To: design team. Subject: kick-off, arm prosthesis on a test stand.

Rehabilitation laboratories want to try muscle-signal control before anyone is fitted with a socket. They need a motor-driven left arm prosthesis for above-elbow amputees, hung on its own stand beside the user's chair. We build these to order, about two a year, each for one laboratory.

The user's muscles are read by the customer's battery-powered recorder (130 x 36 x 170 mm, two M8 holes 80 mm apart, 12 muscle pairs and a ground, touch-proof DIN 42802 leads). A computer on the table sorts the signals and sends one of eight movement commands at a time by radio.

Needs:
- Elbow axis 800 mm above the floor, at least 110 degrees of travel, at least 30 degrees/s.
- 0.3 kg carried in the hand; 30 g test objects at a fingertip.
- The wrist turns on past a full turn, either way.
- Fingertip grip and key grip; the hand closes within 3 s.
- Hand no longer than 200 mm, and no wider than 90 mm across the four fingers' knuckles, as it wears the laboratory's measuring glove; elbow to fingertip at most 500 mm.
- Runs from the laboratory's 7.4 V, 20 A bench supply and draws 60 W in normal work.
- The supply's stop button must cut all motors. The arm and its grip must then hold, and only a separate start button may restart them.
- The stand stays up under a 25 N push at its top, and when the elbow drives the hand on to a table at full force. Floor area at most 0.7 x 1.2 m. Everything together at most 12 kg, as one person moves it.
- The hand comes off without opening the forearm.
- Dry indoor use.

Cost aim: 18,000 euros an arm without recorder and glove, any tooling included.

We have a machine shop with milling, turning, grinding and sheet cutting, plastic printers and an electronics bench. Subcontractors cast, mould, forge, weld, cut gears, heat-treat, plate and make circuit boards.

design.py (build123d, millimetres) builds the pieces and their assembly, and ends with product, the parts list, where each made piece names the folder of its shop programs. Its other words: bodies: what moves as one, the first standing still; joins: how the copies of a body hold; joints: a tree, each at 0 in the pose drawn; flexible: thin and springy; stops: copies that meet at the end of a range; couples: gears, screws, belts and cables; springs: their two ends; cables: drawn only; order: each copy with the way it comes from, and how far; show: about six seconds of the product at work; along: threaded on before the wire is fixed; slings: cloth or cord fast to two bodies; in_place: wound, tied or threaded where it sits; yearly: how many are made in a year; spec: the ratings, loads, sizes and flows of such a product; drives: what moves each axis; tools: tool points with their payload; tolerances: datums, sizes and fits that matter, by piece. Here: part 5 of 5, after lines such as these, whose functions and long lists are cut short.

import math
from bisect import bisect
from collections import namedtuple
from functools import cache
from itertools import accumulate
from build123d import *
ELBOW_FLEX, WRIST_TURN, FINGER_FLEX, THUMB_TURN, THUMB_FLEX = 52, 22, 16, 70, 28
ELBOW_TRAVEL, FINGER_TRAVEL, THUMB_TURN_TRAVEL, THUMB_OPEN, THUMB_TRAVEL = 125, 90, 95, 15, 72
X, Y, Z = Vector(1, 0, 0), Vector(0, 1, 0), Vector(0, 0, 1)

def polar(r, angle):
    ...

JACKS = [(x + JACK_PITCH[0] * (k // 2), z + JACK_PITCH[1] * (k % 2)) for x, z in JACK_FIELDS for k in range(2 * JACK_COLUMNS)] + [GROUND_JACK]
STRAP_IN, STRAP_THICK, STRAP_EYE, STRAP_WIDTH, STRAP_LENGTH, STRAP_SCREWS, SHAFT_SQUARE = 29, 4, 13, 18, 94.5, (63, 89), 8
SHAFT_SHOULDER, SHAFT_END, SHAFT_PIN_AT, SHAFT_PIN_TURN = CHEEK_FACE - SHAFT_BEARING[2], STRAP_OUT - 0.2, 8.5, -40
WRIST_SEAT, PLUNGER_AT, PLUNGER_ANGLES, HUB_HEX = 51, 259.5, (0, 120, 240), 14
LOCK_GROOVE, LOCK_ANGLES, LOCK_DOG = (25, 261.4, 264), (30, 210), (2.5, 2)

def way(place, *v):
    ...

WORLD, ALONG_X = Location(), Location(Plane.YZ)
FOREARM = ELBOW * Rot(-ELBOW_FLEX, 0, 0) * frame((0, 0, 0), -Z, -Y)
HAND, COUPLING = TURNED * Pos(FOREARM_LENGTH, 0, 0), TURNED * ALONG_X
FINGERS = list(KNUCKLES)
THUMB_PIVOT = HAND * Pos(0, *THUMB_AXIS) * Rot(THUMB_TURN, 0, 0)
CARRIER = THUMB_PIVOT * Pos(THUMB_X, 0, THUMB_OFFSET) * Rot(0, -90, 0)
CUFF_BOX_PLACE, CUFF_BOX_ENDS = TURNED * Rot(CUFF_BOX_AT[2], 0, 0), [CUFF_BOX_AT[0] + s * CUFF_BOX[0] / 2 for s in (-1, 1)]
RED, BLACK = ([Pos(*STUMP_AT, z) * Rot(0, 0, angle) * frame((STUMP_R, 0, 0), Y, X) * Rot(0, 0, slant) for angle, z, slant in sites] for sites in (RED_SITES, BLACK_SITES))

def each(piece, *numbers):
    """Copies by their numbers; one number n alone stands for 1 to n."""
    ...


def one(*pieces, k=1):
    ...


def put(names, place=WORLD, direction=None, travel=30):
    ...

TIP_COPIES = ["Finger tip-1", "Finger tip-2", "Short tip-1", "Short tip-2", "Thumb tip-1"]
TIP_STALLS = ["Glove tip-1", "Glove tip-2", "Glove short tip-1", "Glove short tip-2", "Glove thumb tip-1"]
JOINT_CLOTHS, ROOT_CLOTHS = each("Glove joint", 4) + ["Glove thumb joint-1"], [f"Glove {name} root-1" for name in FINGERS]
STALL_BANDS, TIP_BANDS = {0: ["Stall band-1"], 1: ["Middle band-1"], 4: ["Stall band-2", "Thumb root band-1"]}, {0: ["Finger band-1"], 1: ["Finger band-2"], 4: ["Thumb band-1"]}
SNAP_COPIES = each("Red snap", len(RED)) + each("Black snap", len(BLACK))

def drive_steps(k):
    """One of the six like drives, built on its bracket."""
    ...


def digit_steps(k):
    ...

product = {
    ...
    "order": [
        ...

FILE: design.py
        {"group": "lid", "steps": [put("Cover-1"), put(each("Cover insert", 2), FOREARM, -Z, 8)]}, {"put": ["@lid"], "path": [way(FOREARM, -4, 0, 0), way(FOREARM, 0, 0, 30)]},
        put(each("Cover screw", 2), FOREARM, -Z, 10), {"put": ["Band-1"], "in_place": "wound"},
        *[digit_steps(k) for k in range(5)], {"group": "thumb drive", "steps": drive_steps(5)},
        {"group": "hand", "steps": [
            put("Chassis-1"), put("Thumb bush-1", HAND, X, 10), put("Thumb stop-1", HAND, -X, 10), put("@thumb drive", HAND, Y), put(each("Thumb drive screw", 3), HAND, -X, 12),
            {"put": ["@thumb"], "path": [way(HAND, -2.5, 0, 0), way(CARRIER, 45, 0, 0)]}, put("Thumb shaft-1", HAND, X, 26), put(one("Carrier pin", "Thumb wheel pin"), THUMB_PIVOT, Y, 25),
            put(each("Digit dowel", 4), HAND, Y, 8), *[put(f"@{name}", HAND, Y, 45) for name in FINGERS], put(each("Digit screw", 4), HAND, -Y, 12), put("Hand board-1", HAND, Y), put(each("Hand screw", 2), HAND, Y, 10),
            {"group": "coupling", "steps": [put("Collar-1"), put("Coaxial socket-1", HAND, X, 20), put("Home magnet-1", HAND, -X, 8)]}, put("@coupling", HAND, -X), put(each("Collar screw", 4), HAND, -X),
            *[put(f"Ball plunger-{k + 1}", COUPLING, (*polar(1, a), 0), 15) for k, a in enumerate(PLUNGER_ANGLES)],
            put("Back fairing-1", HAND, Y, 40), {"put": ["Palm fairing-1"], "path": [way(HAND, 0, -18, 0), way(HAND, 0, 0, -90)]}, put(each("Fairing screw", 2) + ["Fairing wrist screw-1"], HAND, -Y, 25), put("Fairing wrist screw-2", HAND, Y, 25)]},
        put("@hand", HAND, X, 30), *[put(f"Lock screw-{k + 1}", COUPLING, (*polar(1, a), 0), 15) for k, a in enumerate(LOCK_ANGLES)],
        {"put": ["Glove cuff-1"], "along": "Collar-1"}, {"put": ["Glove-1"], "along": "Back fairing-1"}, put("Cuff box-1", CUFF_BOX_PLACE, Y),
        *[{"put": [c], "along": f"Digit housing-{k + 1}"} for cloths in (each("Glove stall", 5), ROOT_CLOTHS, JOINT_CLOTHS) for k, c in enumerate(cloths)],
        {"put": ["Glove thumb root-1"], "along": "Digit housing-5"}, put("Glove web-1", THUMB_PIVOT, (1, 0, 1), 20), *[{"put": [c], "along": tip} for c, tip in zip(TIP_STALLS, TIP_COPIES)],
        {"put": [c for bands in (*STALL_BANDS.values(), *TIP_BANDS.values()) for c in bands], "in_place": "tied"},
        *[step for k, (snap, place) in enumerate(zip(SNAP_COPIES, RED + BLACK)) for step in (put(snap, place, Z, 5), put(f"Electrode-{k + 1}", place, -Z, 5))],
        put(each("Electrode plug", len(JACKS)), WORLD, -Y, 15), {"put": each("Bundle wrap", 2), "in_place": "wound"},
    ],
    "show": [
        {"move": {"elbow": -ELBOW_FLEX + 10, "wrist": -WRIST_TURN, "thumb": THUMB_OPEN - THUMB_FLEX, **{name: -FINGER_FLEX for name in FINGERS}}, "seconds": 1},
        {"move": {"elbow": 45, "wrist": 50, "thumb turn": 15}, "seconds": 1.2},
        {"move": {"thumb": 12, **{name: 28 for name in FINGERS}}, "seconds": 1},
        {"move": {"elbow": -25, "wrist": -70}, "seconds": 1.2},
        {"move": {"thumb turn": -THUMB_TURN, "thumb": 0, **{name: 20 for name in FINGERS}}, "seconds": 0.8},
        {"move": {"thumb": THUMB_OPEN + THUMB_TRAVEL - THUMB_FLEX - 3}, "seconds": 0.8},  # the key grip
        {"move": {"elbow": 0, "wrist": 0, "thumb turn": 0, "thumb": 0, **{name: 0 for name in FINGERS}}, "seconds": 1},
    ],
    "tolerances": {"Elbow shaft": {"features": [{"at": [*polar(SHAFT_SQUARE / 2, a), s * (SHAFT_END - 2)], "place": 0.015} for s in (1, -1) for a in range(0, 360, 90)]}},  # the squares are gauged
    "spec": {"grams": 9650, "volts": 7.4, "watts": 60},
}
